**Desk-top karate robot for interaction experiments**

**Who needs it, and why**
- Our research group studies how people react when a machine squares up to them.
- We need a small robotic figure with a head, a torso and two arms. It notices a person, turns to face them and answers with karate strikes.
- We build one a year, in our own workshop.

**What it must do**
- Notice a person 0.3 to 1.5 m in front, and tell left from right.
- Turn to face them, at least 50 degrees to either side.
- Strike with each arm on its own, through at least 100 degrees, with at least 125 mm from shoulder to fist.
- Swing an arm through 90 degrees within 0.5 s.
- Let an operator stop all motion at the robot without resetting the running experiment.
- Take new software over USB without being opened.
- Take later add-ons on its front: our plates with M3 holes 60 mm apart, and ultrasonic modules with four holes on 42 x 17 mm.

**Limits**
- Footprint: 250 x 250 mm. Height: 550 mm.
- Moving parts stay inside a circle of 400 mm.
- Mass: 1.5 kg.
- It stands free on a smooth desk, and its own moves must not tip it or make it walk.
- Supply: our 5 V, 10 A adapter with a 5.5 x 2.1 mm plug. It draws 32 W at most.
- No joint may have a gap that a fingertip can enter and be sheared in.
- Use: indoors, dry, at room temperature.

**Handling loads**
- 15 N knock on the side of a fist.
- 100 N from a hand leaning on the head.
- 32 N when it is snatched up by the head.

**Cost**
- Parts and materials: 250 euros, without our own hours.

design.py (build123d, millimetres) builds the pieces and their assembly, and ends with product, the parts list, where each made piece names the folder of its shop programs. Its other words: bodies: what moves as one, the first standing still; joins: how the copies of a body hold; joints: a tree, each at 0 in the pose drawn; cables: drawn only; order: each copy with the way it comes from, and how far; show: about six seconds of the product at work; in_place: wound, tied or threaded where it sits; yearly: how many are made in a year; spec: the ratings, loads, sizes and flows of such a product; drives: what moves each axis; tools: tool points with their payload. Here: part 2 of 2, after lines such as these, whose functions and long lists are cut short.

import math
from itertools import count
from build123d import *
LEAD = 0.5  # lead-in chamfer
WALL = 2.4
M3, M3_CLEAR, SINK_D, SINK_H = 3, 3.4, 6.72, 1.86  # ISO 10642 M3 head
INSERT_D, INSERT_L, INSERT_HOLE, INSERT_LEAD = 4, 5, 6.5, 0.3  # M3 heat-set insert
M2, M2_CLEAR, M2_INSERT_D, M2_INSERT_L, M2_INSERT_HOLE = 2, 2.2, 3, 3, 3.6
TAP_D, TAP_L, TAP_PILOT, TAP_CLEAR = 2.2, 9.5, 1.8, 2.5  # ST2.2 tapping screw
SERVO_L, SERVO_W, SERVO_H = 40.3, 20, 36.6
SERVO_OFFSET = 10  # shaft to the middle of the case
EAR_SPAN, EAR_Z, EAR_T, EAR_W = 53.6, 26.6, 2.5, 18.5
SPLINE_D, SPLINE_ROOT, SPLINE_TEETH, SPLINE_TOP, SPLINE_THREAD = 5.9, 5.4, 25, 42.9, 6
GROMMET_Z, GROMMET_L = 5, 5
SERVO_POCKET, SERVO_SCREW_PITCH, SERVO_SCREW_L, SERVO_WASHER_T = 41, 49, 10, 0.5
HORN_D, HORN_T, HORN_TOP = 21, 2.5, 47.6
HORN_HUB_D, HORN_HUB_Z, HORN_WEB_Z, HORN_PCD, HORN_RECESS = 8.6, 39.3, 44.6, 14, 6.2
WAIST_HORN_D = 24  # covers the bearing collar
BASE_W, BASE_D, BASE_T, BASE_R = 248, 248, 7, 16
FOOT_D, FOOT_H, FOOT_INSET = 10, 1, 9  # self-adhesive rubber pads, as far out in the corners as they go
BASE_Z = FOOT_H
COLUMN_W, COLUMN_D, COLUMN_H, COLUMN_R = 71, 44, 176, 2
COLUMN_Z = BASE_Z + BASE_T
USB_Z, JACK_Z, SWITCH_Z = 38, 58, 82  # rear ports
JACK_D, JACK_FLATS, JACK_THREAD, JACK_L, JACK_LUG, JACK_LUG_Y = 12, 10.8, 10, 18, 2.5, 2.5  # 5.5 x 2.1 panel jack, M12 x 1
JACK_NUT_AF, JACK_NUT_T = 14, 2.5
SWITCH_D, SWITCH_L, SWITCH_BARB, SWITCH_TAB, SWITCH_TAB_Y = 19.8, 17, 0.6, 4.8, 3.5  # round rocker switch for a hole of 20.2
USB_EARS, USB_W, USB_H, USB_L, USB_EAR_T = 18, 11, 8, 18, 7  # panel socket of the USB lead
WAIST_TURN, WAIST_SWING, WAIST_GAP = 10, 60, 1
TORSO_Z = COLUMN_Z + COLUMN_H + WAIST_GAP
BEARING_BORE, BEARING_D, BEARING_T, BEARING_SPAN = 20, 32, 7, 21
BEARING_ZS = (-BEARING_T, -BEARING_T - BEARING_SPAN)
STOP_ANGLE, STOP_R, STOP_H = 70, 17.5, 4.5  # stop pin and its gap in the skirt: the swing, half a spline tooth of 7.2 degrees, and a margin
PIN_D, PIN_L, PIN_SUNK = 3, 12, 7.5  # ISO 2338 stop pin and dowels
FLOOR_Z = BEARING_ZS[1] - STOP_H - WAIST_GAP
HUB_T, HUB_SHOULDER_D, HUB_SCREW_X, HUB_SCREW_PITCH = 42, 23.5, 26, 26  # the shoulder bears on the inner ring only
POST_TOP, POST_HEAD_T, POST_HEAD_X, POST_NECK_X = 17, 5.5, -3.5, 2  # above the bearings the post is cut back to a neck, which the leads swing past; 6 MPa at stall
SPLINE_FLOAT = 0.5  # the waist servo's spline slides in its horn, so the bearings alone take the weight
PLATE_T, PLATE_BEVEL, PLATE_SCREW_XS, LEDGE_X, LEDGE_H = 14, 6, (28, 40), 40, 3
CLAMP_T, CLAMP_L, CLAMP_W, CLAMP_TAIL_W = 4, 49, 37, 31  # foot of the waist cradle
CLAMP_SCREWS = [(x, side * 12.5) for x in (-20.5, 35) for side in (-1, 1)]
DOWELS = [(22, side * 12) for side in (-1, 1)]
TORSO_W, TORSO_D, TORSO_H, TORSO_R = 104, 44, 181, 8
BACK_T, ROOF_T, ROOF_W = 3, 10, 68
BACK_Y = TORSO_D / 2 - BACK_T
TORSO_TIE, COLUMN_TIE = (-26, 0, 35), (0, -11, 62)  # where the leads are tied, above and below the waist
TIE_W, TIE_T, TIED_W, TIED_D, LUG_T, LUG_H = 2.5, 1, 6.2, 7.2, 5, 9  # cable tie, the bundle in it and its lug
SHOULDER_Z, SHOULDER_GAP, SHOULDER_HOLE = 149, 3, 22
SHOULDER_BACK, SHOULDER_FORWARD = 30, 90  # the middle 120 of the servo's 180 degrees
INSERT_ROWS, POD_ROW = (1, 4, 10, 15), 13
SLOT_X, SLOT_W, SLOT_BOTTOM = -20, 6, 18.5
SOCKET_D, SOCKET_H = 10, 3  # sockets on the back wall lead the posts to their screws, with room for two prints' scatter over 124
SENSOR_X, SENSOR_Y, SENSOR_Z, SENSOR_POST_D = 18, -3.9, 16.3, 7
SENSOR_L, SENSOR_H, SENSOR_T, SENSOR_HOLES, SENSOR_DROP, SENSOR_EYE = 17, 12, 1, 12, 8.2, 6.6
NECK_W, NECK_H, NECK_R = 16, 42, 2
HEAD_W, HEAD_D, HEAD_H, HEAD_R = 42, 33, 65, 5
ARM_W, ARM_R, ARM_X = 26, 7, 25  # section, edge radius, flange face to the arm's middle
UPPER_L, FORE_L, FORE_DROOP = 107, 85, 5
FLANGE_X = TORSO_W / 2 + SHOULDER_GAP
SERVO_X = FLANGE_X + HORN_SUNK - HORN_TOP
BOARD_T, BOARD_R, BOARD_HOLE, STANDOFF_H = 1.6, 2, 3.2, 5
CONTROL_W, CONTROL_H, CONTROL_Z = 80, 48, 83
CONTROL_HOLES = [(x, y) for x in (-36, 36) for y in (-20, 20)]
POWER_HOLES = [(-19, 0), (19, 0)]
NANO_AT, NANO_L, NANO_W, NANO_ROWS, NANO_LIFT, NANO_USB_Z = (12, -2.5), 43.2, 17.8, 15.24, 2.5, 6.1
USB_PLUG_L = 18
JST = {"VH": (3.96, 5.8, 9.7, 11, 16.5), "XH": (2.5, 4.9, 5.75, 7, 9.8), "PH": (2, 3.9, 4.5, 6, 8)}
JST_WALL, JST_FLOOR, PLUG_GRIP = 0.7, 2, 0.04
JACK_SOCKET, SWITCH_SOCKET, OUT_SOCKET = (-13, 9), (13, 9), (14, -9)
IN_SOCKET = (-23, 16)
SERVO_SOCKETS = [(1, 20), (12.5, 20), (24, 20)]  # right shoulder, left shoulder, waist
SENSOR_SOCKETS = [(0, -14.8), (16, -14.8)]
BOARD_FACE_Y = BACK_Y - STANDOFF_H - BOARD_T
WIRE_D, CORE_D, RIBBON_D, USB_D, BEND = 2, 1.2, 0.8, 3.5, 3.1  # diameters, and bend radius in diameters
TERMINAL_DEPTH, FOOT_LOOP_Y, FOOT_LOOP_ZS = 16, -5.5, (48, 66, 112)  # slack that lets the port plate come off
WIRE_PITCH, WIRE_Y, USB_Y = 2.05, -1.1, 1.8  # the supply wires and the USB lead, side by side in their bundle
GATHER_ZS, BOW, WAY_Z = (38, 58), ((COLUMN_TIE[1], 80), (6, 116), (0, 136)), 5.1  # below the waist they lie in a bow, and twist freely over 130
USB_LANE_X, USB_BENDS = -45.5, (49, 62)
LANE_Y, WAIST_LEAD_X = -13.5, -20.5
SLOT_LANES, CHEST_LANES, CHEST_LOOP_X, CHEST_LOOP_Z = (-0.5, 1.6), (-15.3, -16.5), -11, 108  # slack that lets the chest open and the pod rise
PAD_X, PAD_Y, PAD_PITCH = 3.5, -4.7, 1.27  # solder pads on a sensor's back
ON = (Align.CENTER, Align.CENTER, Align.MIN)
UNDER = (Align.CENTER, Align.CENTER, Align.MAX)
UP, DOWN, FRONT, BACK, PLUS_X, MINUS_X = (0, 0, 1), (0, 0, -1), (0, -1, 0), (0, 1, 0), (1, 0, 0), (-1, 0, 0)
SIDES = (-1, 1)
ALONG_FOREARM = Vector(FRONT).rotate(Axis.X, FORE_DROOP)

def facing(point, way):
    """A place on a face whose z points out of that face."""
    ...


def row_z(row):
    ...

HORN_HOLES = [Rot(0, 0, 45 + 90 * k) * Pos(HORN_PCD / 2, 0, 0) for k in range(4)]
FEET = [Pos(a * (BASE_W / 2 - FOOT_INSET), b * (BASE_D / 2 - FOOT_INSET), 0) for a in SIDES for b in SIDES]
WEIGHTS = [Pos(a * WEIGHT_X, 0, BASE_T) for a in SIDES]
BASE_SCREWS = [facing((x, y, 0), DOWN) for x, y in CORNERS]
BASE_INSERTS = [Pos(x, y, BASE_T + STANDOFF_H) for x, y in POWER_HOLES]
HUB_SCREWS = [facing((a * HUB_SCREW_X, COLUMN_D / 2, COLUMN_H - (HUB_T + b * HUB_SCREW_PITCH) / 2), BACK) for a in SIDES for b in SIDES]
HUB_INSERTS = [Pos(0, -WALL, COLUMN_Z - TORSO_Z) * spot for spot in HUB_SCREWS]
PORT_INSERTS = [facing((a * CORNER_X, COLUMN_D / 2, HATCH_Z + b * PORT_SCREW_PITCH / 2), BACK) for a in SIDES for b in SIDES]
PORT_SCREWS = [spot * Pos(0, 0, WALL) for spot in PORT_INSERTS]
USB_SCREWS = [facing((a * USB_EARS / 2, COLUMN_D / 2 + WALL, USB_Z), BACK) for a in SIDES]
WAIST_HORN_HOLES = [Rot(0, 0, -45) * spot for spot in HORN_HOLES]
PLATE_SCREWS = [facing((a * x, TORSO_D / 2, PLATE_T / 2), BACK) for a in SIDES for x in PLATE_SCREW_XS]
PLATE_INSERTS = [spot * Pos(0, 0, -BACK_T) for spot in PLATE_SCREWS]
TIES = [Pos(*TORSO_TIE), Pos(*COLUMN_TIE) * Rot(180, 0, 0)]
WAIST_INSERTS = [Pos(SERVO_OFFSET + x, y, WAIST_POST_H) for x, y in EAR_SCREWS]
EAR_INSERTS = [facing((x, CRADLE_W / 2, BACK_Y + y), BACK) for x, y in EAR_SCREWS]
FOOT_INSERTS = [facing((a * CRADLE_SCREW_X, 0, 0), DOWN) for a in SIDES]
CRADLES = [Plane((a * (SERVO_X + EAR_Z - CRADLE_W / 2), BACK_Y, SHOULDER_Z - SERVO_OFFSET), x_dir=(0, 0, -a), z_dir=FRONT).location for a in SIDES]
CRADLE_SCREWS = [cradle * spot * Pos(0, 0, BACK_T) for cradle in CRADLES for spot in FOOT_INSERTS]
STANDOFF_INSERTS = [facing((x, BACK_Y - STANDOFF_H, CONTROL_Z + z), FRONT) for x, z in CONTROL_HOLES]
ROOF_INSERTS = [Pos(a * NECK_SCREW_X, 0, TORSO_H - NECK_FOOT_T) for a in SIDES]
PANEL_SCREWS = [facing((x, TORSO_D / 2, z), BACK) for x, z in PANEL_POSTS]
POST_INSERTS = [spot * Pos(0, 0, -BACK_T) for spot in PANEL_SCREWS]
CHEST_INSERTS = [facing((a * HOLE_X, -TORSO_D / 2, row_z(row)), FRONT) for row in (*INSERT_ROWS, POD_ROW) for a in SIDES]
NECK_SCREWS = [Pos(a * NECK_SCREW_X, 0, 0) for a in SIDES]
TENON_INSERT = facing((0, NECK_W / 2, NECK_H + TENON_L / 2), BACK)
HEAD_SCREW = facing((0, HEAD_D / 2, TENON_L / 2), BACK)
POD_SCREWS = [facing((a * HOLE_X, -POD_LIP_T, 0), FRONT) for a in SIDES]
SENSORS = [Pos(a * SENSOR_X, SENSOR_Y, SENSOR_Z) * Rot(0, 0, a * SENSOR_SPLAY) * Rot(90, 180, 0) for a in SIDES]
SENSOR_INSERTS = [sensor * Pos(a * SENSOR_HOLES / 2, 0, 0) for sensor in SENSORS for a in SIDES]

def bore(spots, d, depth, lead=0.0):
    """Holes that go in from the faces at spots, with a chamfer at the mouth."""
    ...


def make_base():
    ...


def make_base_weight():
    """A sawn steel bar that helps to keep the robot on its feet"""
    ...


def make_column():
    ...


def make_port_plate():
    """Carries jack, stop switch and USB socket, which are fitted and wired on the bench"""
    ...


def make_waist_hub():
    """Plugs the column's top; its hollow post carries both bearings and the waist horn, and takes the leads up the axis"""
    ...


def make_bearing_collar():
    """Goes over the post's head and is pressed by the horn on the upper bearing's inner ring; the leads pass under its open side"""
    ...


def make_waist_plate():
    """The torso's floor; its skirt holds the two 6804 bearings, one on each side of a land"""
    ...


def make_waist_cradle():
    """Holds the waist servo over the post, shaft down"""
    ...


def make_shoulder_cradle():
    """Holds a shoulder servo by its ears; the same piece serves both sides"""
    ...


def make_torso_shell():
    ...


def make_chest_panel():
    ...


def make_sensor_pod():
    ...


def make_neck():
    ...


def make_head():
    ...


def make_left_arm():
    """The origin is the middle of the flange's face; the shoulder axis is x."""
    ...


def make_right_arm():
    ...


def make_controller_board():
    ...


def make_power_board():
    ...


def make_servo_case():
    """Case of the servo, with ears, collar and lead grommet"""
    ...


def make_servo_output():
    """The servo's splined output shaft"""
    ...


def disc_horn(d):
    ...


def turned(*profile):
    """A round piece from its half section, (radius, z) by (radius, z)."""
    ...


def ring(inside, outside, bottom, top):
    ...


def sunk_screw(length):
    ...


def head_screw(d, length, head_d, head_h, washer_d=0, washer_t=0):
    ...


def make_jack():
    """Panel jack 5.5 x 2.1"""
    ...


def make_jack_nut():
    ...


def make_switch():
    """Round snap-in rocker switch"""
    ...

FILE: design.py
def make_usb_socket():
    """Mini-B panel socket with two M3 ears"""
    with BuildPart() as socket:
        with BuildSketch():
            SlotCenterToCenter(USB_EARS, USB_H)
        extrude(amount=-USB_EAR_T)
        with BuildSketch(Plane.XY.offset(WALL)):
            RectangleRounded(USB_W, USB_H, 1)
        extrude(amount=-WALL - USB_L)
        with Locations((0, 0, WALL)):
            Box(7, 3.2, 6, align=UNDER, mode=Mode.SUBTRACT)
        bore([Pos(a * USB_EARS / 2, 0, 0) for a in SIDES], M3, USB_EAR_T)
    return socket.part


def make_nano():
    """Arduino Nano on its two pin strips"""
    with BuildPart() as nano:
        with GridLocations(0, NANO_ROWS, 1, 2):
            Box(38.1, 2.5, NANO_LIFT, align=ON)
        with Locations((0, 0, NANO_LIFT)):
            Box(NANO_L, NANO_W, BOARD_T, align=ON)
        with Locations((0, 0, NANO_LIFT + BOARD_T)):
            Box(7, 7, 1, rotation=(0, 0, 45), align=ON)
        with Locations((-NANO_L / 2 - 1, 0, NANO_USB_Z)):
            Box(9, 7.7, 4, align=(Align.MIN, Align.CENTER, Align.CENTER))
            Box(6, 6.8, 3, align=(Align.MIN, Align.CENTER, Align.CENTER), mode=Mode.SUBTRACT)
    return nano.part


def make_usb_plug():
    """Mini-B plug"""
    with BuildPart() as plug:
        Box(USB_PLUG_L, 10.5, 7.5, align=(Align.MAX, Align.CENTER, Align.CENTER))
        fillet(plug.edges().filter_by(Axis.X), 2)
        Box(6, 6.8 + PLUG_GRIP, 3, align=(Align.MIN, Align.CENTER, Align.CENTER))
    return plug.part


def make_plug(series, pins, grip=PLUG_GRIP):
    """A keyed JST plug"""
    pitch, ends, width, height, mated = JST[series]
    with BuildPart() as plug:
        with Locations((0, 0, JST_FLOOR)):
            Box((pins - 1) * pitch + ends - 2 * JST_WALL + grip, width - 2 * JST_WALL, mated - JST_FLOOR, align=ON)
        with Locations((0, width / 2 - JST_WALL / 2, JST_FLOOR)):
            Box(pitch, JST_WALL, mated - JST_FLOOR, align=ON)
    return plug.part


def make_socket(series, pins):
    """A shrouded JST header"""
    pitch, ends, width, height, mated = JST[series]
    plug = make_plug(series, pins, grip=0)
    with BuildPart() as socket:
        Box((pins - 1) * pitch + ends, width, height, align=ON)
        add(plug, mode=Mode.SUBTRACT)
    return socket.part


def make_sensor():
    """Time-of-flight module; its chip looks out under the top of the pod's slot"""
    with BuildPart() as sensor:
        with BuildSketch():
            with Locations((0, SENSOR_H / 2 - SENSOR_DROP)):
                RectangleRounded(SENSOR_L, SENSOR_H, 1)
            with GridLocations(SENSOR_HOLES, 0, 2, 1):
                Circle(M2_CLEAR / 2, mode=Mode.SUBTRACT)
        extrude(amount=SENSOR_T)
        with Locations((0, -SENSOR_EYE, 0)):
            Box(4.9, 2.5, 1.5, align=UNDER)
    return sensor.part


def make_cable_tie():
    with BuildPart() as tie:
        with BuildSketch():
            with Locations((-LUG_T / 2, 0)):
                RectangleRounded(TIED_W + LUG_T + 2 * TIE_T, TIED_D + 2 * TIE_T, TIE_T)
                Rectangle(TIED_W + LUG_T, TIED_D, mode=Mode.SUBTRACT)
        extrude(amount=TIE_W / 2, both=True)
        with Locations((-(TIED_W + LUG_T) / 2, -TIED_D / 2, 0)):
            Box(4.5, 3.5, 4.5, align=(Align.CENTER, Align.MAX, Align.CENTER))
    return tie.part


# Where the pieces stand
BASE = Pos(0, 0, BASE_Z)
COLUMN = Pos(0, 0, COLUMN_Z)
HUB = Pos(0, 0, TORSO_Z)
TORSO = HUB * Rot(0, 0, WAIST_TURN)
BEARINGS = [HUB * Pos(0, 0, z) for z in BEARING_ZS]
WAIST_CRADLE = TORSO * Pos(0, 0, PLATE_T)
WAIST_HORN = HUB * Pos(0, 0, POST_TOP + HORN_TOP) * Rot(180, 0, 45)
SHOULDERS = [TORSO * Plane((a * SERVO_X, 0, SHOULDER_Z), x_dir=DOWN, z_dir=(a, 0, 0)).location for a in SIDES]
SERVOS = [TORSO * Pos(0, 0, POST_TOP + HORN_TOP + SPLINE_FLOAT) * Rot(180, 0, 0), *SHOULDERS]
OUTPUTS = [Pos(0, 0, SPLINE_FLOAT) * WAIST_HORN, *SHOULDERS]
HORN_SEATS = [HUB * Pos(0, 0, POST_TOP + HORN_T) * spot for spot in WAIST_HORN_HOLES if spot.position.X > POST_HEAD_X]
HORN_SEATS += [place * Pos(0, 0, HORN_TOP - HORN_T) * spot * Rot(180, 0, 0) for place in SHOULDERS for spot in HORN_HOLES]
RIGHT_ARM, LEFT_ARM = [TORSO * Pos(a * FLANGE_X, 0, SHOULDER_Z) for a in SIDES]
NECK = TORSO * Pos(0, 0, TORSO_H)
HEAD = NECK * Pos(0, 0, NECK_H)
POD = TORSO * Pos(0, -TORSO_D / 2, row_z(POD_ROW))
CONTROLLER = TORSO * facing((0, BACK_Y - STANDOFF_H, CONTROL_Z), FRONT)
POWER = BASE * Pos(0, 0, BASE_T + STANDOFF_H)
NANO = CONTROLLER * Pos(*NANO_AT, BOARD_T)
USB_PLUG = NANO * Pos(-NANO_L / 2 - 1, 0, NANO_USB_Z)
JACK = COLUMN * facing((0, COLUMN_D / 2 + WALL, JACK_Z), BACK)
SWITCH = COLUMN * facing((0, COLUMN_D / 2 + WALL, SWITCH_Z), BACK)
USB_SOCKET = COLUMN * facing((0, COLUMN_D / 2, USB_Z), BACK)
FOUR_POLE, TWO_POLE = [POWER * Pos(*at, BOARD_T) for at in (JACK_SOCKET, SWITCH_SOCKET)]
THREE_POLE = [POWER * Pos(*OUT_SOCKET, BOARD_T), CONTROLLER * Pos(*IN_SOCKET, BOARD_T)]
SERVO_PORTS = [CONTROLLER * Pos(*at, BOARD_T) for at in SERVO_SOCKETS]
SENSOR_PORTS = [CONTROLLER * Pos(*at, BOARD_T) for at in SENSOR_SOCKETS]
INSERTS = {
    "Base-1": [BASE * spot for spot in BASE_INSERTS],
    "Column-1": [COLUMN * spot for spot in BASE_SCREWS + PORT_INSERTS],
    "Waist hub-1": [HUB * spot for spot in HUB_INSERTS],
    "Waist plate-1": [TORSO * spot for spot in PLATE_INSERTS],
    "Waist cradle-1": [WAIST_CRADLE * spot for spot in WAIST_INSERTS],
    "Shoulder cradle-1": [TORSO * CRADLES[0] * spot for spot in EAR_INSERTS + FOOT_INSERTS],
    "Shoulder cradle-2": [TORSO * CRADLES[1] * spot for spot in EAR_INSERTS + FOOT_INSERTS],
    "Torso shell-1": [TORSO * spot for spot in STANDOFF_INSERTS + ROOF_INSERTS],
    "Chest panel-1": [TORSO * spot for spot in CHEST_INSERTS + POST_INSERTS],
    "Neck-1": [NECK * TENON_INSERT],
}
EAR_SEATS = [WAIST_CRADLE * spot for spot in WAIST_INSERTS] + [TORSO * cradle * spot for cradle in CRADLES for spot in EAR_INSERTS]
BOARD_SEATS = [POWER * Pos(x, y, BOARD_T) for x, y in POWER_HOLES] + [CONTROLLER * Pos(x, y, BOARD_T) for x, y in CONTROL_HOLES]

if __name__ == "__main__":
    shoulder_cradle, servo_case, servo_output, shoulder_horn, sensor = make_shoulder_cradle(), make_servo_case(), make_servo_output(), disc_horn(HORN_D), make_sensor()
    insert, small_insert = ring(M3, INSERT_D, -INSERT_L, 0), ring(M2, M2_INSERT_D, -M2_INSERT_L, 0)
    sunk_8, sunk_12, sunk_14 = sunk_screw(8), sunk_screw(12), sunk_screw(14)
    pan_screw, button_screw, sensor_screw = head_screw(M3, 6, 5.6, 2.4), head_screw(M3, 8, 5.7, 1.65), head_screw(M2, 4, 4, 1.6)
    tapping_screw, servo_screw = head_screw(TAP_D, TAP_L, 4.2, 1.8), head_screw(M3, SERVO_SCREW_L, 5.6, 2.4, 7, SERVO_WASHER_T)
    dowel = turned((0, 0), (PIN_D / 2 - 0.3, 0), (PIN_D / 2, 0.3), (PIN_D / 2, PIN_L - 0.3), (PIN_D / 2 - 0.3, PIN_L), (0, PIN_L))
    inner_ring, outer_ring, cable_tie = ring(BEARING_BORE, 23.8, 0, BEARING_T), ring(24.3, BEARING_D, 0, BEARING_T), make_cable_tie()
    foot = turned((0, -FOOT_H), (4.2, -FOOT_H), (FOOT_D / 2, 0), (0, 0))
    assembly = Compound(children=[
        BASE * make_base(),  # Base-1
        *[BASE * spot * make_base_weight() for spot in WEIGHTS],  # Base weight
        COLUMN * make_column(),  # Column-1
        COLUMN * make_port_plate(),  # Port plate-1
        HUB * make_waist_hub(),  # Waist hub-1
        HUB * make_bearing_collar(),  # Bearing collar-1
        TORSO * make_waist_plate(),  # Waist plate-1
        WAIST_CRADLE * make_waist_cradle(),  # Waist cradle-1
        TORSO * make_torso_shell(),  # Torso shell-1
        TORSO * make_chest_panel(),  # Chest panel-1
        *[TORSO * place * shoulder_cradle for place in CRADLES],  # Shoulder cradle
        POD * make_sensor_pod(),  # Sensor pod-1
        NECK * make_neck(),  # Neck-1
        HEAD * make_head(),  # Head-1
        RIGHT_ARM * make_right_arm(),  # Right arm-1
        LEFT_ARM * make_left_arm(),  # Left arm-1
        CONTROLLER * make_controller_board(),  # Controller board-1
        POWER * make_power_board(),  # Power board-1
        *[place * servo_case for place in SERVOS],  # Servo case
        *[place * servo_output for place in OUTPUTS],  # Servo output
        WAIST_HORN * disc_horn(WAIST_HORN_D),  # Waist horn-1
        *[place * shoulder_horn for place in SHOULDERS],  # Shoulder horn
        HUB * Pos(STOP_R, 0, FLOOR_Z - PIN_SUNK) * dowel,  # Stop pin-1
        *[WAIST_CRADLE * Pos(x, y, -PIN_SUNK) * dowel for x, y in DOWELS],  # Dowel
        *[place * inner_ring for place in BEARINGS],  # Bearing inner ring
        *[place * outer_ring for place in BEARINGS],  # Bearing outer ring
        *[POD * place * sensor for place in SENSORS],  # Distance sensor
        NANO * make_nano(),  # Microcontroller module-1
        USB_PLUG * make_usb_plug(),  # USB plug-1
        USB_SOCKET * make_usb_socket(),  # USB socket-1
        JACK * make_jack(),  # Power jack-1
        JACK * Pos(0, 0, -WALL - JACK_NUT_T) * Rot(0, 0, 30) * make_jack_nut(),  # Jack nut-1
        SWITCH * make_switch(),  # Stop switch-1
        FOUR_POLE * make_socket("VH", 4),  # Four-pole socket-1
        FOUR_POLE * make_plug("VH", 4),  # Four-pole plug-1
        TWO_POLE * make_socket("VH", 2),  # Two-pole socket-1
        TWO_POLE * make_plug("VH", 2),  # Two-pole plug-1
        *[place * make_socket("VH", 3) for place in THREE_POLE],  # Three-pole socket
        *[place * make_plug("VH", 3) for place in THREE_POLE],  # Three-pole plug
        *[place * make_socket("XH", 3) for place in SERVO_PORTS],  # Servo socket
        *[place * make_plug("XH", 3) for place in SERVO_PORTS],  # Servo plug
        *[place * make_socket("PH", 5) for place in SENSOR_PORTS],  # Sensor socket
        *[place * make_plug("PH", 5) for place in SENSOR_PORTS],  # Sensor plug
        *[place * spot * cable_tie for place, spot in zip((TORSO, COLUMN), TIES)],  # Cable tie
        *[place * insert for places in INSERTS.values() for place in places],  # Insert
        *[POD * spot * small_insert for spot in SENSOR_INSERTS],  # Small insert
        *[BASE * spot * sunk_12 for spot in BASE_SCREWS],  # Base screw
        *[COLUMN * spot * button_screw for spot in HUB_SCREWS],  # Hub screw
        *[COLUMN * spot * button_screw for spot in PORT_SCREWS],  # Port screw
        *[TORSO * spot * sunk_8 for spot in PLATE_SCREWS],  # Waist screw
        *[TORSO * spot * sunk_8 for spot in CRADLE_SCREWS + PANEL_SCREWS],  # Back screw
        *[NECK * spot * sunk_8 for spot in NECK_SCREWS],  # Neck screw
        HEAD * HEAD_SCREW * sunk_14,  # Head screw-1
        *[POD * spot * button_screw for spot in POD_SCREWS],  # Pod screw
        *[COLUMN * spot * button_screw for spot in USB_SCREWS],  # USB screw
        *[seat * pan_screw for seat in BOARD_SEATS],  # Board screw
        *[POD * spot * Pos(0, 0, SENSOR_T) * sensor_screw for spot in SENSOR_INSERTS],  # Sensor screw
        *[seat * Pos(0, 0, EAR_T) * servo_screw for seat in EAR_SEATS],  # Servo screw
        *[place * Pos(0, 0, HORN_WEB_Z) * pan_screw for place in SHOULDERS],  # Centre screw
        *[seat * tapping_screw for seat in HORN_SEATS],  # Horn screw
        *[WAIST_CRADLE * Pos(x, y, CLAMP_T) * tapping_screw for x, y in CLAMP_SCREWS],  # Clamp screw
        *[BASE * spot * foot for spot in FEET],  # Foot
    ])


def at(place, x=0, y=0, z=0):
    return (place * Pos(x, y, z)).position


def way(place, direction):
    return list(at(place, *direction) - at(place))


def copies(piece, first, last):
    return [f"{piece}-{k}" for k in range(first, last + 1)]


def lead(d, colour, fixed=(), turning=()):
    """A cable along corners on the frame and then on the torso, each bent to a radius of over three diameters."""
    corners = [("frame", Vector(p)) for p in fixed] + [("torso", Vector(p)) for p in turning]
    runs = [(b - a).normalized() for (_, a), (_, b) in zip(corners, corners[1:])]
    through = [[corners[0][0], list(corners[0][1]), list(runs[0])]]
    for (body, point), before, after in zip(corners[1:], runs, runs[1:]):
        reach = BEND * d * math.tan(math.radians(before.get_angle(after)) / 2)
        if reach > 0.05:
            through.append([body, list(point - before * reach), list(before)])
        through.append([body, list(point + after * reach), list(after)])
    through.append([corners[-1][0], list(corners[-1][1]), list(runs[-1])])
    return {"d": d, "finish": f"{colour} rubber", "through": through}


def pin(place, series, k, beyond=0):
    """Where the wire leaves a plug, k pitches from its middle."""
    return at(place, k * JST[series][0], 0, JST[series][4] + beyond)


def inside(*points):
    return [at(TORSO, *point) for point in points]


def foot_wire(plug, k, colour, port, x, y):
    """From the power board in a loop to the terminal of the jack or the switch whose edge lies at x, y."""
    start, end = pin(plug, "VH", k), at(port, x, y, -TERMINAL_DEPTH)
    low, high, top = FOOT_LOOP_ZS
    loop = [(start.X, start.Y, low), (start.X, FOOT_LOOP_Y, high), (start.X, FOOT_LOOP_Y, top), (start.X, end.Y, top)]
    return lead(WIRE_D, colour, [start, *loop, (start.X, end.Y, end.Z), end])


def through_waist(x, y):
    """A lead at x, y in the bundle: from the column's tie in a bow and up the post, then out along the plate's trough and up through the torso's tie."""
    column = [(x, y + across, z) for across, z in BOW] + [(x, y, TORSO_Z + BEARING_ZS[1])]
    rise = TORSO_TIE[0] + x
    return column, inside((x, y, WAY_Z + x), (rise, y, WAY_Z + x), (rise, y, USB_BENDS[0]))


def waist_wire(k, colour):
    """From the power board through the waist to the controller."""
    start, x = pin(THREE_POLE[0], "VH", k), k * WIRE_PITCH
    column, torso = through_waist(x, WIRE_Y)
    gather = [(start.X, start.Y, GATHER_ZS[0] + k), (x, COLUMN_TIE[1] + WIRE_Y, GATHER_ZS[1] + k)]
    plug = [pin(THREE_POLE[1], "VH", k, BOARD_FACE_Y - LANE_Y - JST["VH"][4]), pin(THREE_POLE[1], "VH", k)]
    return lead(WIRE_D, colour, [start, *gather, *column], [*torso, *inside((IN_SOCKET[0] + k * JST["VH"][0], LANE_Y, CONTROL_Z)), *plug])


def usb_lead():
    """From the rear socket through the waist and round the chest's post to the Nano."""
    y, z = BOARD_FACE_Y - NANO_USB_Z, CONTROL_Z + NANO_AT[1]
    column, torso = through_waist(0, USB_Y)
    foot = [at(USB_SOCKET, z=-USB_L), at(COLUMN, 0, COLUMN_TIE[1] + USB_Y, USB_Z)]
    return lead(USB_D, "black", [*foot, *column], [*torso, *inside((USB_LANE_X, y, USB_BENDS[1]), (USB_LANE_X, y, z)), at(USB_PLUG, -USB_PLUG_L)])


def servo_core(n, k, colour):
    """Core k of the lead of servo n (waist, right, left), from its grommet to its plug."""
    port, (u, v) = SERVO_PORTS[n - 1], SERVO_SOCKETS[n - 1]
    shift = k * CORE_D
    start = at(SERVOS[n], SERVO_OFFSET - SERVO_L / 2 - GROMMET_L, 0, GROMMET_Z + shift * (1 if n != 1 else -1))
    if n:
        x, top = SIDES[n - 1] * (SERVO_X + GROMMET_Z) + shift, TORSO_H - ROOF_T - 1.5
        route = inside((x, 0, top), (x, LANE_Y, top), (x, LANE_Y, CONTROL_Z + CONTROL_H / 2 + 8))
    else:
        z = POST_TOP + HORN_TOP + SPLINE_FLOAT - GROMMET_Z - shift
        route = inside((WAIST_LEAD_X - shift, 0, z), (WAIST_LEAD_X - shift, 0, z + 10 + 2.5 * shift), (0, LANE_Y / 2 + 2 * shift, CONTROL_Z - 4), (u + shift, LANE_Y, CONTROL_Z + 6 - shift))
    plug = [pin(port, "XH", k, BOARD_FACE_Y - LANE_Y - JST["XH"][4]), pin(port, "XH", k)]
    return lead(CORE_D, colour, turning=[start, *route, *plug])


def sensor_core(n, k, colour):
    """Core k of sensor n's ribbon, through the chest slot and in a loop behind the chest to its plug."""
    board, y = POD * SENSORS[n], PAD_Y + k * PAD_PITCH
    x, z, lane = SLOT_X + SLOT_LANES[n], row_z(POD_ROW) + SENSOR_Z + y, CHEST_LANES[n]
    in_pod = [at(board, PAD_X, y, SENSOR_T + 2.6), at(TORSO, x, -TORSO_D / 2 - RIBBON_D, z)] if n else [at(board, PAD_X, y, SENSOR_T + 3)]
    plug = [pin(SENSOR_PORTS[n], "PH", k, BOARD_FACE_Y - lane - JST["PH"][4]), pin(SENSOR_PORTS[n], "PH", k)]
    loop = inside((x, lane, z), (CHEST_LOOP_X - k, lane, z), (CHEST_LOOP_X - k, lane, CHEST_LOOP_Z + k), (SENSOR_SOCKETS[n][0] + k * JST["PH"][0], lane, CHEST_LOOP_Z + k))
    return lead(RIBBON_D, colour, turning=[at(board, PAD_X, y, SENSOR_T), *in_pod, *loop, *plug])


numbers = count(1)
INSERTED = {host: [f"Insert-{next(numbers)}" for _ in places] for host, places in INSERTS.items()}
PLA = {"material": "PLA", "finish": "#efe8d6 plastic"}
SERVO = "standard metal-gear hobby servo MG996R, 180 degree type, 4.8 to 7.2 V, 0.94 N m and 2.1 A stalled at 5 V"
AXES = ("waist", "right shoulder", "left shoulder")
SERVO_DRIVE = {"rated": 0.3, "peak": 0.94, "speed": 360, "brake": False}
FIST = tuple(Vector(ARM_X, 0, -UPPER_L) + ALONG_FOREARM * FORE_L)


def put(pieces, direction, travel, place=TORSO):
    return {"put": [pieces] if isinstance(pieces, str) else pieces, "from": way(place, direction), "travel": travel}


def each(pieces, places, travel):
    """A step for each screw, insert or plug, in along the z of its own place."""
    return [put(piece, UP, travel, place) for piece, place in zip(pieces, places)]


def with_inserts(host):
    return [{"put": [host]}, *each(INSERTED[host], INSERTS[host], 8)]


def servo(k, direction):
    return put([f"Servo case-{k}", f"Servo output-{k}"], direction, 40)


def shoulder_group(k):
    a = SIDES[k]
    return [{"group": f"shoulder {k + 1}", "steps": [*with_inserts(f"Shoulder cradle-{k + 1}"), servo(k + 2, FRONT), put(copies("Servo screw", 4 * k + 5, 4 * k + 8), (a, 0, 0), 14)]}]


def shoulder_in(k):
    return {"put": [f"@shoulder {k + 1}"], "path": [way(TORSO, move) for move in ((0, -SOCKET_H - LEAD, 0), (-11 * SIDES[k], 0, 0), (0, -45, 0))]}


def arm_on(k, name):
    a = SIDES[k]
    return [{"group": name.lower(), "steps": [{"put": [f"{name}-1"]}, put(f"Shoulder horn-{k + 1}", (-a, 0, 0), 5), put(copies("Horn screw", 4 * k + 4, 4 * k + 7), (-a, 0, 0), 14)]},
            put(f"@{name.lower()}", (a, 0, 0), 12), put(f"Centre screw-{k + 1}", (a, 0, 0), 50)]


product = {
    "name": "3D printed karate torso robot",
    "yearly": 1,
    "pieces": {
        **{name: {"folder": name.lower().replace(" ", "_"), **PLA} for name in (
            "Base", "Column", "Port plate", "Waist hub", "Bearing collar", "Waist plate", "Waist cradle", "Torso shell", "Chest panel", "Shoulder cradle", "Sensor pod", "Neck", "Head", "Right arm", "Left arm")},
        "Base weight": {"folder": "base_weight", "material": "steel", "finish": "black paint"},
        "Controller board": {"folder": "controller_board", "material": "FR4", "finish": "white plastic"},
        "Power board": {"folder": "power_board", "material": "FR4", "finish": "green plastic"},
        "Servo case": {"bought": SERVO, "finish": "black plastic", "grams": 51},
        "Servo output": {"bought": SERVO, "finish": "brass", "grams": 4, "threads": [{"male": False, "d": M3, "pitch": 0.5, "from": [0, 0, SPLINE_TOP], "to": [0, 0, SPLINE_TOP - SPLINE_THREAD]}]},
        "Waist horn": {"bought": "disc horn 24 mm, 25-tooth spline", "material": "PA6", "finish": "black plastic", "grams": 1.5},
        "Shoulder horn": {"bought": "aluminium disc horn 21 mm, 25-tooth spline, black anodised", "material": "aluminium 6061-T6", "finish": "black paint", "grams": 2.6},
        "Stop pin": {"bought": "ISO2338 3x12"},
        "Dowel": {"bought": "ISO2338 3x12"},
        "Bearing inner ring": {"bought": "BEARING 6804"},
        "Bearing outer ring": {"bought": "BEARING 6804"},
        "Distance sensor": {"bought": "VL53L1X time-of-flight sensor module 17 x 12, I2C, 5 V 20 mA", "finish": "black plastic", "grams": 0.6},
        "Microcontroller module": {"bought": "Arduino Nano v3, 5 V 30 mA", "finish": "#1b5f9e plastic", "grams": 6},
        # USB plug and USB socket are the two ends of one bought lead
        "USB plug": {"bought": "mini-B plug of a USB panel extension lead", "finish": "black plastic", "grams": 4},
        "USB socket": {"bought": "mini-B panel socket of a USB extension lead, M3 ears", "finish": "black plastic", "grams": 6,
                       "threads": [{"male": False, "d": M3, "pitch": 0.5, "from": [a * USB_EARS / 2, 0, 0], "to": [a * USB_EARS / 2, 0, -USB_EAR_T]} for a in SIDES]},
        "Power jack": {"bought": "metal panel jack 5.5 x 2.1, neck M12 x 1 with two flats, 30 V 10 A", "material": "brass", "finish": "nickel", "grams": 6,
                       "threads": [{"male": True, "d": JACK_D, "pitch": 1, "from": [0, 0, 0], "to": [0, 0, -JACK_THREAD]}]},
        "Jack nut": {"bought": "thin panel nut M12 x 1, 14 across flats", "material": "brass", "finish": "nickel", "grams": 1.2,
                     "threads": [{"male": False, "d": JACK_D, "pitch": 1, "from": [0, 0, 0], "to": [0, 0, JACK_NUT_T]}]},
        "Stop switch": {"bought": "round snap-in rocker switch 20 mm, latching, 12 V 16 A", "material": "PA6", "finish": "black plastic", "grams": 4},
        "Four-pole socket": {"bought": "JST B4P-VH-FB-B header, 10 A", "finish": "white plastic", "grams": 1.7},
        "Four-pole plug": {"bought": "JST VHR-4N plug, 10 A", "finish": "white plastic", "grams": 1.3},  # contacts in its middle two ways only
        "Two-pole socket": {"bought": "JST B2P-VH-FB-B header, 10 A", "finish": "white plastic", "grams": 0.9},
        "Two-pole plug": {"bought": "JST VHR-2N plug, 10 A", "finish": "white plastic", "grams": 0.9},
        "Three-pole socket": {"bought": "JST B3P-VH-FB-B header, 10 A", "finish": "white plastic", "grams": 1.3},

        "Three-pole plug": {"bought": "JST VHR-3N plug, 10 A", "finish": "white plastic", "grams": 1.3},
        "Servo socket": {"bought": "JST B3B-XH-A header, 3 A", "finish": "white plastic", "grams": 0.3},
        "Servo plug": {"bought": "JST XHP-3 plug, 3 A", "finish": "white plastic", "grams": 0.3},  # crimped on in place of the servo's own unkeyed plug
        "Sensor socket": {"bought": "JST B5B-PH-K header, 2 A", "finish": "white plastic", "grams": 0.3},
        "Sensor plug": {"bought": "JST PHR-5 plug, 2 A", "finish": "white plastic", "grams": 0.3},
        "Cable tie": {"bought": "nylon cable tie 2.5 x 100, trimmed", "material": "PA6", "finish": "white plastic", "grams": 0.2},
        "Insert": {"bought": "INSERT M3x5"},
        "Small insert": {"bought": "INSERT M2x3"},
        "Base screw": {"bought": "ISO10642 M3x12"},
        "Hub screw": {"bought": "ISO7380 M3x8"},
        "Port screw": {"bought": "ISO7380 M3x8"},
        "Waist screw": {"bought": "ISO10642 M3x8"},
        "Back screw": {"bought": "ISO10642 M3x8"},
        "Neck screw": {"bought": "ISO10642 M3x8", "finish": "blackened steel"},
        "Head screw": {"bought": "ISO10642 M3x14"},
        "Pod screw": {"bought": "ISO7380 M3x8", "finish": "blackened steel"},
        "USB screw": {"bought": "ISO7380 M3x8"},
        "Board screw": {"bought": "ISO7045 M3x6"},
        "Sensor screw": {"bought": "ISO7045 M2x4"},
        "Servo screw": {"bought": "SEMS pan head screw M3x10 with captive washer and nylon locking patch", "material": "steel", "finish": "zinc steel", "grams": 1,
                        "threads": [{"male": True, "d": M3, "pitch": 0.5, "from": [0, 0, 0], "to": [0, 0, SERVO_WASHER_T - SERVO_SCREW_L]}]},
        "Centre screw": {"bought": "pan head screw M3x6 with nylon locking patch", "material": "steel", "finish": "zinc steel", "grams": 0.6,
                         "threads": [{"male": True, "d": M3, "pitch": 0.5, "from": [0, 0, 0], "to": [0, 0, -6]}]},
        "Horn screw": {"bought": "TAPPING 2.2x9.5"},
        "Clamp screw": {"bought": "TAPPING 2.2x9.5"},
        "Foot": {"bought": "FOOT 10x1"},
    },
    "bodies": {
        "frame": ["Base-1", *copies("Base weight", 1, 2), "Column-1", "Waist hub-1", "Bearing collar-1", "Stop pin-1", "Servo output-1", "Waist horn-1", *copies("Bearing inner ring", 1, 2)],
        "torso": ["Torso shell-1", "Waist plate-1", "Waist cradle-1", "Chest panel-1", "Sensor pod-1", "Neck-1", "Head-1", "Head screw-1", "Controller board-1",
                  "Microcontroller module-1", "USB plug-1", "Cable tie-1", "Three-pole socket-2", "Three-pole plug-2", *copies("Board screw", 3, 6),
                  *[name for piece, last in (("Bearing outer ring", 2), ("Dowel", 2), ("Shoulder cradle", 2), ("Servo case", 3), ("Distance sensor", 2), ("Servo socket", 3), ("Servo plug", 3), ("Sensor socket", 2), ("Sensor plug", 2),
                                             ("Small insert", 4), ("Waist screw", 4), ("Back screw", 8), ("Neck screw", 2), ("Pod screw", 2), ("Sensor screw", 4), ("Servo screw", 12), ("Clamp screw", 4))
                    for name in copies(piece, 1, last)],
                  *[name for host, names in INSERTED.items() if host not in ("Base-1", "Column-1", "Waist hub-1") for name in names]],
        "right arm": ["Right arm-1", "Servo output-2", "Shoulder horn-1", "Centre screw-1", *copies("Horn screw", 4, 7)],
        "left arm": ["Left arm-1", "Servo output-3", "Shoulder horn-2", "Centre screw-2", *copies("Horn screw", 8, 11)],
    },
    "joins": [
        *[[name, host, "press"] for host, names in INSERTED.items() for name in names],
        *[[name, "Sensor pod-1", "press"] for name in copies("Small insert", 1, 4)],
        *[[name, "Base-1", "glue"] for name in copies("Foot", 1, 4)],
        *[[name, "Base-1", "glue"] for name in copies("Base weight", 1, 2)],
        ["Stop pin-1", "Waist hub-1", "glue"],
        *[[name, "Waist plate-1", "glue"] for name in copies("Dowel", 1, 2)],
        *[[name, "Power board-1", "solder"] for name in ("Four-pole socket-1", "Two-pole socket-1", "Three-pole socket-1")],
        *[[name, "Controller board-1", "solder"] for name in ("Microcontroller module-1", "Three-pole socket-2", *copies("Servo socket", 1, 3), *copies("Sensor socket", 1, 2))],
        *[[f"{kind} plug-{k}", f"{kind} socket-{k}", "press"] for kind, last in (("Four-pole", 1), ("Two-pole", 1), ("Three-pole", 2), ("Servo", 3), ("Sensor", 2)) for k in range(1, last + 1)],
        ["USB plug-1", "Microcontroller module-1", "press"],
        *[[name, "Waist hub-1", "press"] for name in copies("Bearing inner ring", 1, 2)],
        *[[name, "Waist plate-1", "press"] for name in copies("Bearing outer ring", 1, 2)],
        ["Cable tie-1", "Torso shell-1", "tie"],
        ["Cable tie-2", "Column-1", "tie"],
        ["Stop switch-1", "Port plate-1", "snap"],
    ],
    # The ranges are the controller's. Each takes 120 of its servo's 180 degrees, which leaves room to trim out half a spline tooth, 7.2 degrees.
    # The waist's stop pin meets the skirt 10 degrees beyond each end, so even an untrimmed servo stays off it
    "joints": [
        {"name": "waist", "type": "hinge", "on": "frame", "moves": "torso", "at": list(at(BEARINGS[0], z=BEARING_T / 2)), "axis": UP, "range": [-WAIST_SWING - WAIST_TURN, WAIST_SWING - WAIST_TURN]},
        {"name": "right shoulder", "type": "hinge", "on": "torso", "moves": "right arm", "at": list(at(SERVOS[1], z=SERVO_H)), "axis": way(TORSO, MINUS_X), "range": [-SHOULDER_BACK, SHOULDER_FORWARD]},
        {"name": "left shoulder", "type": "hinge", "on": "torso", "moves": "left arm", "at": list(at(SERVOS[2], z=SERVO_H)), "axis": way(TORSO, MINUS_X), "range": [-SHOULDER_BACK, SHOULDER_FORWARD]},
    ],
    # The light arms run on the servos' own two ball bearings, on aluminium horns. The controller ramps each move, and asks no more than
    # 0.6 N m of the waist
    "drives": [{"joint": joint, "by": [f"Servo case-{k}", f"Servo output-{k}"], **SERVO_DRIVE} for k, joint in enumerate(AXES, 1)],
    "tools": [{"on": "Right arm-1", "at": list(at(RIGHT_ARM, -FIST[0], *FIST[1:])), "payload_kg": 0}, {"on": "Left arm-1", "at": list(at(LEFT_ARM, *FIST)), "payload_kg": 0}],
    # Inlet: an outside 5 V 10 A adapter, by the rear jack and two 18 AWG wires to J1 of the power board. Its resettable fuse holds 5 A, passes the
    # short peaks, and is sure to trip at 8.5 A; a MOSFET in series blocks a reversed supply.
    # J1 has four poles, J2 two and J3 three: the supply's plug is the widest, so it fits no other socket.
    # Servo rail, 5 V 6.3 A peak: power board J2, stop switch, J3, the red wire through the waist, J1 of the controller, and its MOSFET, which D11 holds on.
    # Logic rail, 5 V 0.1 A: taken before the switch through a 0.5 A fuse, by the yellow wire; the black wire is the return of both.
    # Right shoulder, left shoulder and waist servos (2.1 A stalled each, driver and potentiometer inside): J2, J3 and J4, pulses from D8, D4 and D2, by their three-core leads.
    # Each has a 2.5 A fuse ahead of its 3 A plug, and a shunt that A0, A2 or A7 reads: over 1.2 A for 0.3 s is a stall, and the controller cuts the rail.
    # It also cuts the rail when both shoulders together, or the waist alone, draw over 1 A for 0.05 s. This is meant to end a blocked strike or turn
    # before the robot tips; whether it acts in time is to be tested.
    # Distance sensors (20 mA each): J5 and J6, I2C with shutdown on A1 and D3, by their five cores each through the chest slot.
    # Stop switch: cuts the servo rail, which D12 senses. USB: the rear socket's lead runs through the waist to the Nano.
    "cables": [
        foot_wire(FOUR_POLE, -0.5, "black", JACK, -JACK_LUG / 2, JACK_LUG_Y),
        foot_wire(FOUR_POLE, 0.5, "red", JACK, -JACK_LUG / 2, -JACK_LUG_Y),
        foot_wire(TWO_POLE, -0.5, "red", SWITCH, SWITCH_TAB / 2, -SWITCH_TAB_Y),
        foot_wire(TWO_POLE, 0.5, "red", SWITCH, SWITCH_TAB / 2, SWITCH_TAB_Y),
        waist_wire(-1, "yellow"),
        waist_wire(0, "black"),
        waist_wire(1, "red"),
        usb_lead(),
        *[servo_core(n, k, colour) for n in range(3) for k, colour in enumerate(("brown", "red", "orange"), -1)],
        *[sensor_core(n, k, colour) for n in range(2) for k, colour in enumerate(("red", "black", "yellow", "blue", "green"), -2)],
    ],
    # Chest and port plate each come off by four screws, on the slack of their leads; hub and torso are screwed from behind.
    # The supply and USB leads are laid in the hub's slit before it goes in, and their plugs pass the 20 mm bores of the bearings.
    # The waist servo's screws are tightened once it has centred itself on its horn. Each plug goes in with its lead
    "order": [
        *with_inserts("Base-1"),
        put(copies("Base weight", 1, 2), UP, 10),
        {"group": "power board", "steps": [{"put": ["Power board-1"]}, put(["Four-pole socket-1", "Two-pole socket-1", "Three-pole socket-1"], UP, 10)]},
        put("@power board", UP, 15),
        put(copies("Board screw", 1, 2), UP, 20),
        {"group": "column", "steps": with_inserts("Column-1")},
        put("@column", UP, 30),
        put(copies("Base screw", 1, 4), DOWN, 16),
        put(copies("Foot", 1, 4), DOWN, 6),
        {"group": "hub", "steps": [*with_inserts("Waist hub-1"), put("Stop pin-1", UP, 12)]},
        put("@hub", UP, HUB_T + 5),
        put(copies("Hub screw", 1, 4), BACK, 12, COLUMN),
        {"put": ["Two-pole plug-1", "Three-pole plug-1"], "path": [[0, 0, 22], [0, 45, 0]]},
        {"put": ["Four-pole plug-1"], "path": [[0, 0, 22], [3, 0, 0], [0, 45, 0]]},
        {"put": ["Cable tie-2"], "in_place": "tied"},
        {"group": "ports", "steps": [
            {"put": ["Port plate-1"]},
            put("Power jack-1", BACK, 22, COLUMN),
            put("Jack nut-1", FRONT, 20, COLUMN),
            put("USB socket-1", FRONT, 10, COLUMN),
            put(copies("USB screw", 1, 2), BACK, 12, COLUMN),
            put("Stop switch-1", BACK, 22, COLUMN)]},
        put("@ports", BACK, 25, COLUMN),
        put(copies("Port screw", 1, 4), BACK, 12, COLUMN),
        {"group": "waist plate", "steps": [
            *with_inserts("Waist plate-1"),
            put(["Bearing inner ring-1", "Bearing outer ring-1"], UP, 25),
            put(["Bearing inner ring-2", "Bearing outer ring-2"], DOWN, 15),
            put(copies("Dowel", 1, 2), UP, 12)]},
        put("@waist plate", UP, 55),
        put("Bearing collar-1", UP, 22),
        put("Waist horn-1", UP, 6),
        put(copies("Horn screw", 1, 3), UP, 16),
        {"group": "waist cradle", "steps": with_inserts("Waist cradle-1")},
        put("@waist cradle", UP, 15),
        put(copies("Clamp screw", 1, 4), UP, 28),
        servo(1, UP),
        {"put": copies("Servo screw", 1, 2), "path": [way(TORSO, (0, 0, 12)), way(TORSO, (-15, 0, 0))]},
        put(copies("Servo screw", 3, 4), UP, 40),
        *shoulder_group(0),
        *shoulder_group(1),
        {"group": "controller", "steps": [{"put": ["Controller board-1"]}, put(["Microcontroller module-1", "Three-pole socket-2", *copies("Servo socket", 1, 3), *copies("Sensor socket", 1, 2)], FRONT, 10)]},
        {"group": "torso", "steps": [
            *with_inserts("Torso shell-1"),
            shoulder_in(0),
            shoulder_in(1),
            put(copies("Back screw", 1, 4), BACK, 12),
            put("@controller", FRONT, 45),
            put(copies("Board screw", 3, 6), FRONT, 45)]},
        put("@torso", UP, 70),
        put(copies("Waist screw", 1, 4), BACK, 12),
        put(["Three-pole plug-2", *copies("Servo plug", 1, 3), *copies("Sensor plug", 1, 2)], FRONT, 40),
        {"put": ["USB plug-1"], "path": [way(TORSO, move) for move in ((-7, 0, 0), (0, -40, 0))]},
        {"put": ["Cable tie-1"], "in_place": "tied"},
        {"group": "pod", "steps": [
            {"put": ["Sensor pod-1"]},
            *each(copies("Small insert", 1, 4), [POD * spot for spot in SENSOR_INSERTS], 12),
            *each(copies("Distance sensor", 1, 2), [POD * place for place in SENSORS], 12),
            *each(copies("Sensor screw", 1, 4), [POD * spot for spot in SENSOR_INSERTS], 12)]},
        {"group": "chest", "steps": [*with_inserts("Chest panel-1"), put("@pod", FRONT, 10), put(copies("Pod screw", 1, 2), FRONT, 15)]},
        put("@chest", FRONT, 48),
        put(copies("Back screw", 5, 8), BACK, 12),
        {"group": "neck", "steps": with_inserts("Neck-1")},
        put("@neck", UP, 14),
        put(copies("Neck screw", 1, 2), UP, 12),
        put("Head-1", UP, 25),
        put("Head screw-1", BACK, 18),
        *arm_on(0, "Right arm"),
        *arm_on(1, "Left arm"),
    ],
    "show": [
        {"move": {"waist": -WAIST_TURN, "right shoulder": 25, "left shoulder": 25}, "seconds": 0.8},
        {"move": {"waist": 40, "right shoulder": 90, "left shoulder": -30}, "seconds": 0.7},
        {"move": {"waist": -WAIST_TURN, "right shoulder": 25, "left shoulder": 25}, "seconds": 0.8},
        {"move": {"waist": -60, "right shoulder": -30, "left shoulder": 90}, "seconds": 0.7},
        {"move": {"waist": -WAIST_TURN, "right shoulder": 70, "left shoulder": -20}, "seconds": 0.8},
        {"move": {"right shoulder": -20, "left shoulder": 70}, "seconds": 0.6},
        {"move": {"right shoulder": 90, "left shoulder": 90}, "seconds": 0.7},
        {"move": {"waist": 0, "right shoulder": 0, "left shoulder": 0}, "seconds": 1},
    ],
    # Loads: each servo stalled, a knock on the side of a fist, a hand that leans on the head, and a jerk of over twice the weight when it is lifted by the head.
    "spec": {"grams": 1400, "volts": 5, "watts": 32, "loads": [
        *[{"joint": joint, "newton_metres": SERVO_DRIVE["peak"]} for joint in AXES],
        {"on": "Left arm-1", "newtons": 15, "way": way(TORSO, MINUS_X), "at": list(at(LEFT_ARM, *FIST))},
        {"on": "Head-1", "newtons": 100, "way": DOWN, "at": list(at(HEAD, z=HEAD_H))},
        {"on": "Head-1", "newtons": 32, "way": UP, "at": list(at(HEAD, z=HEAD_H))}]},
}
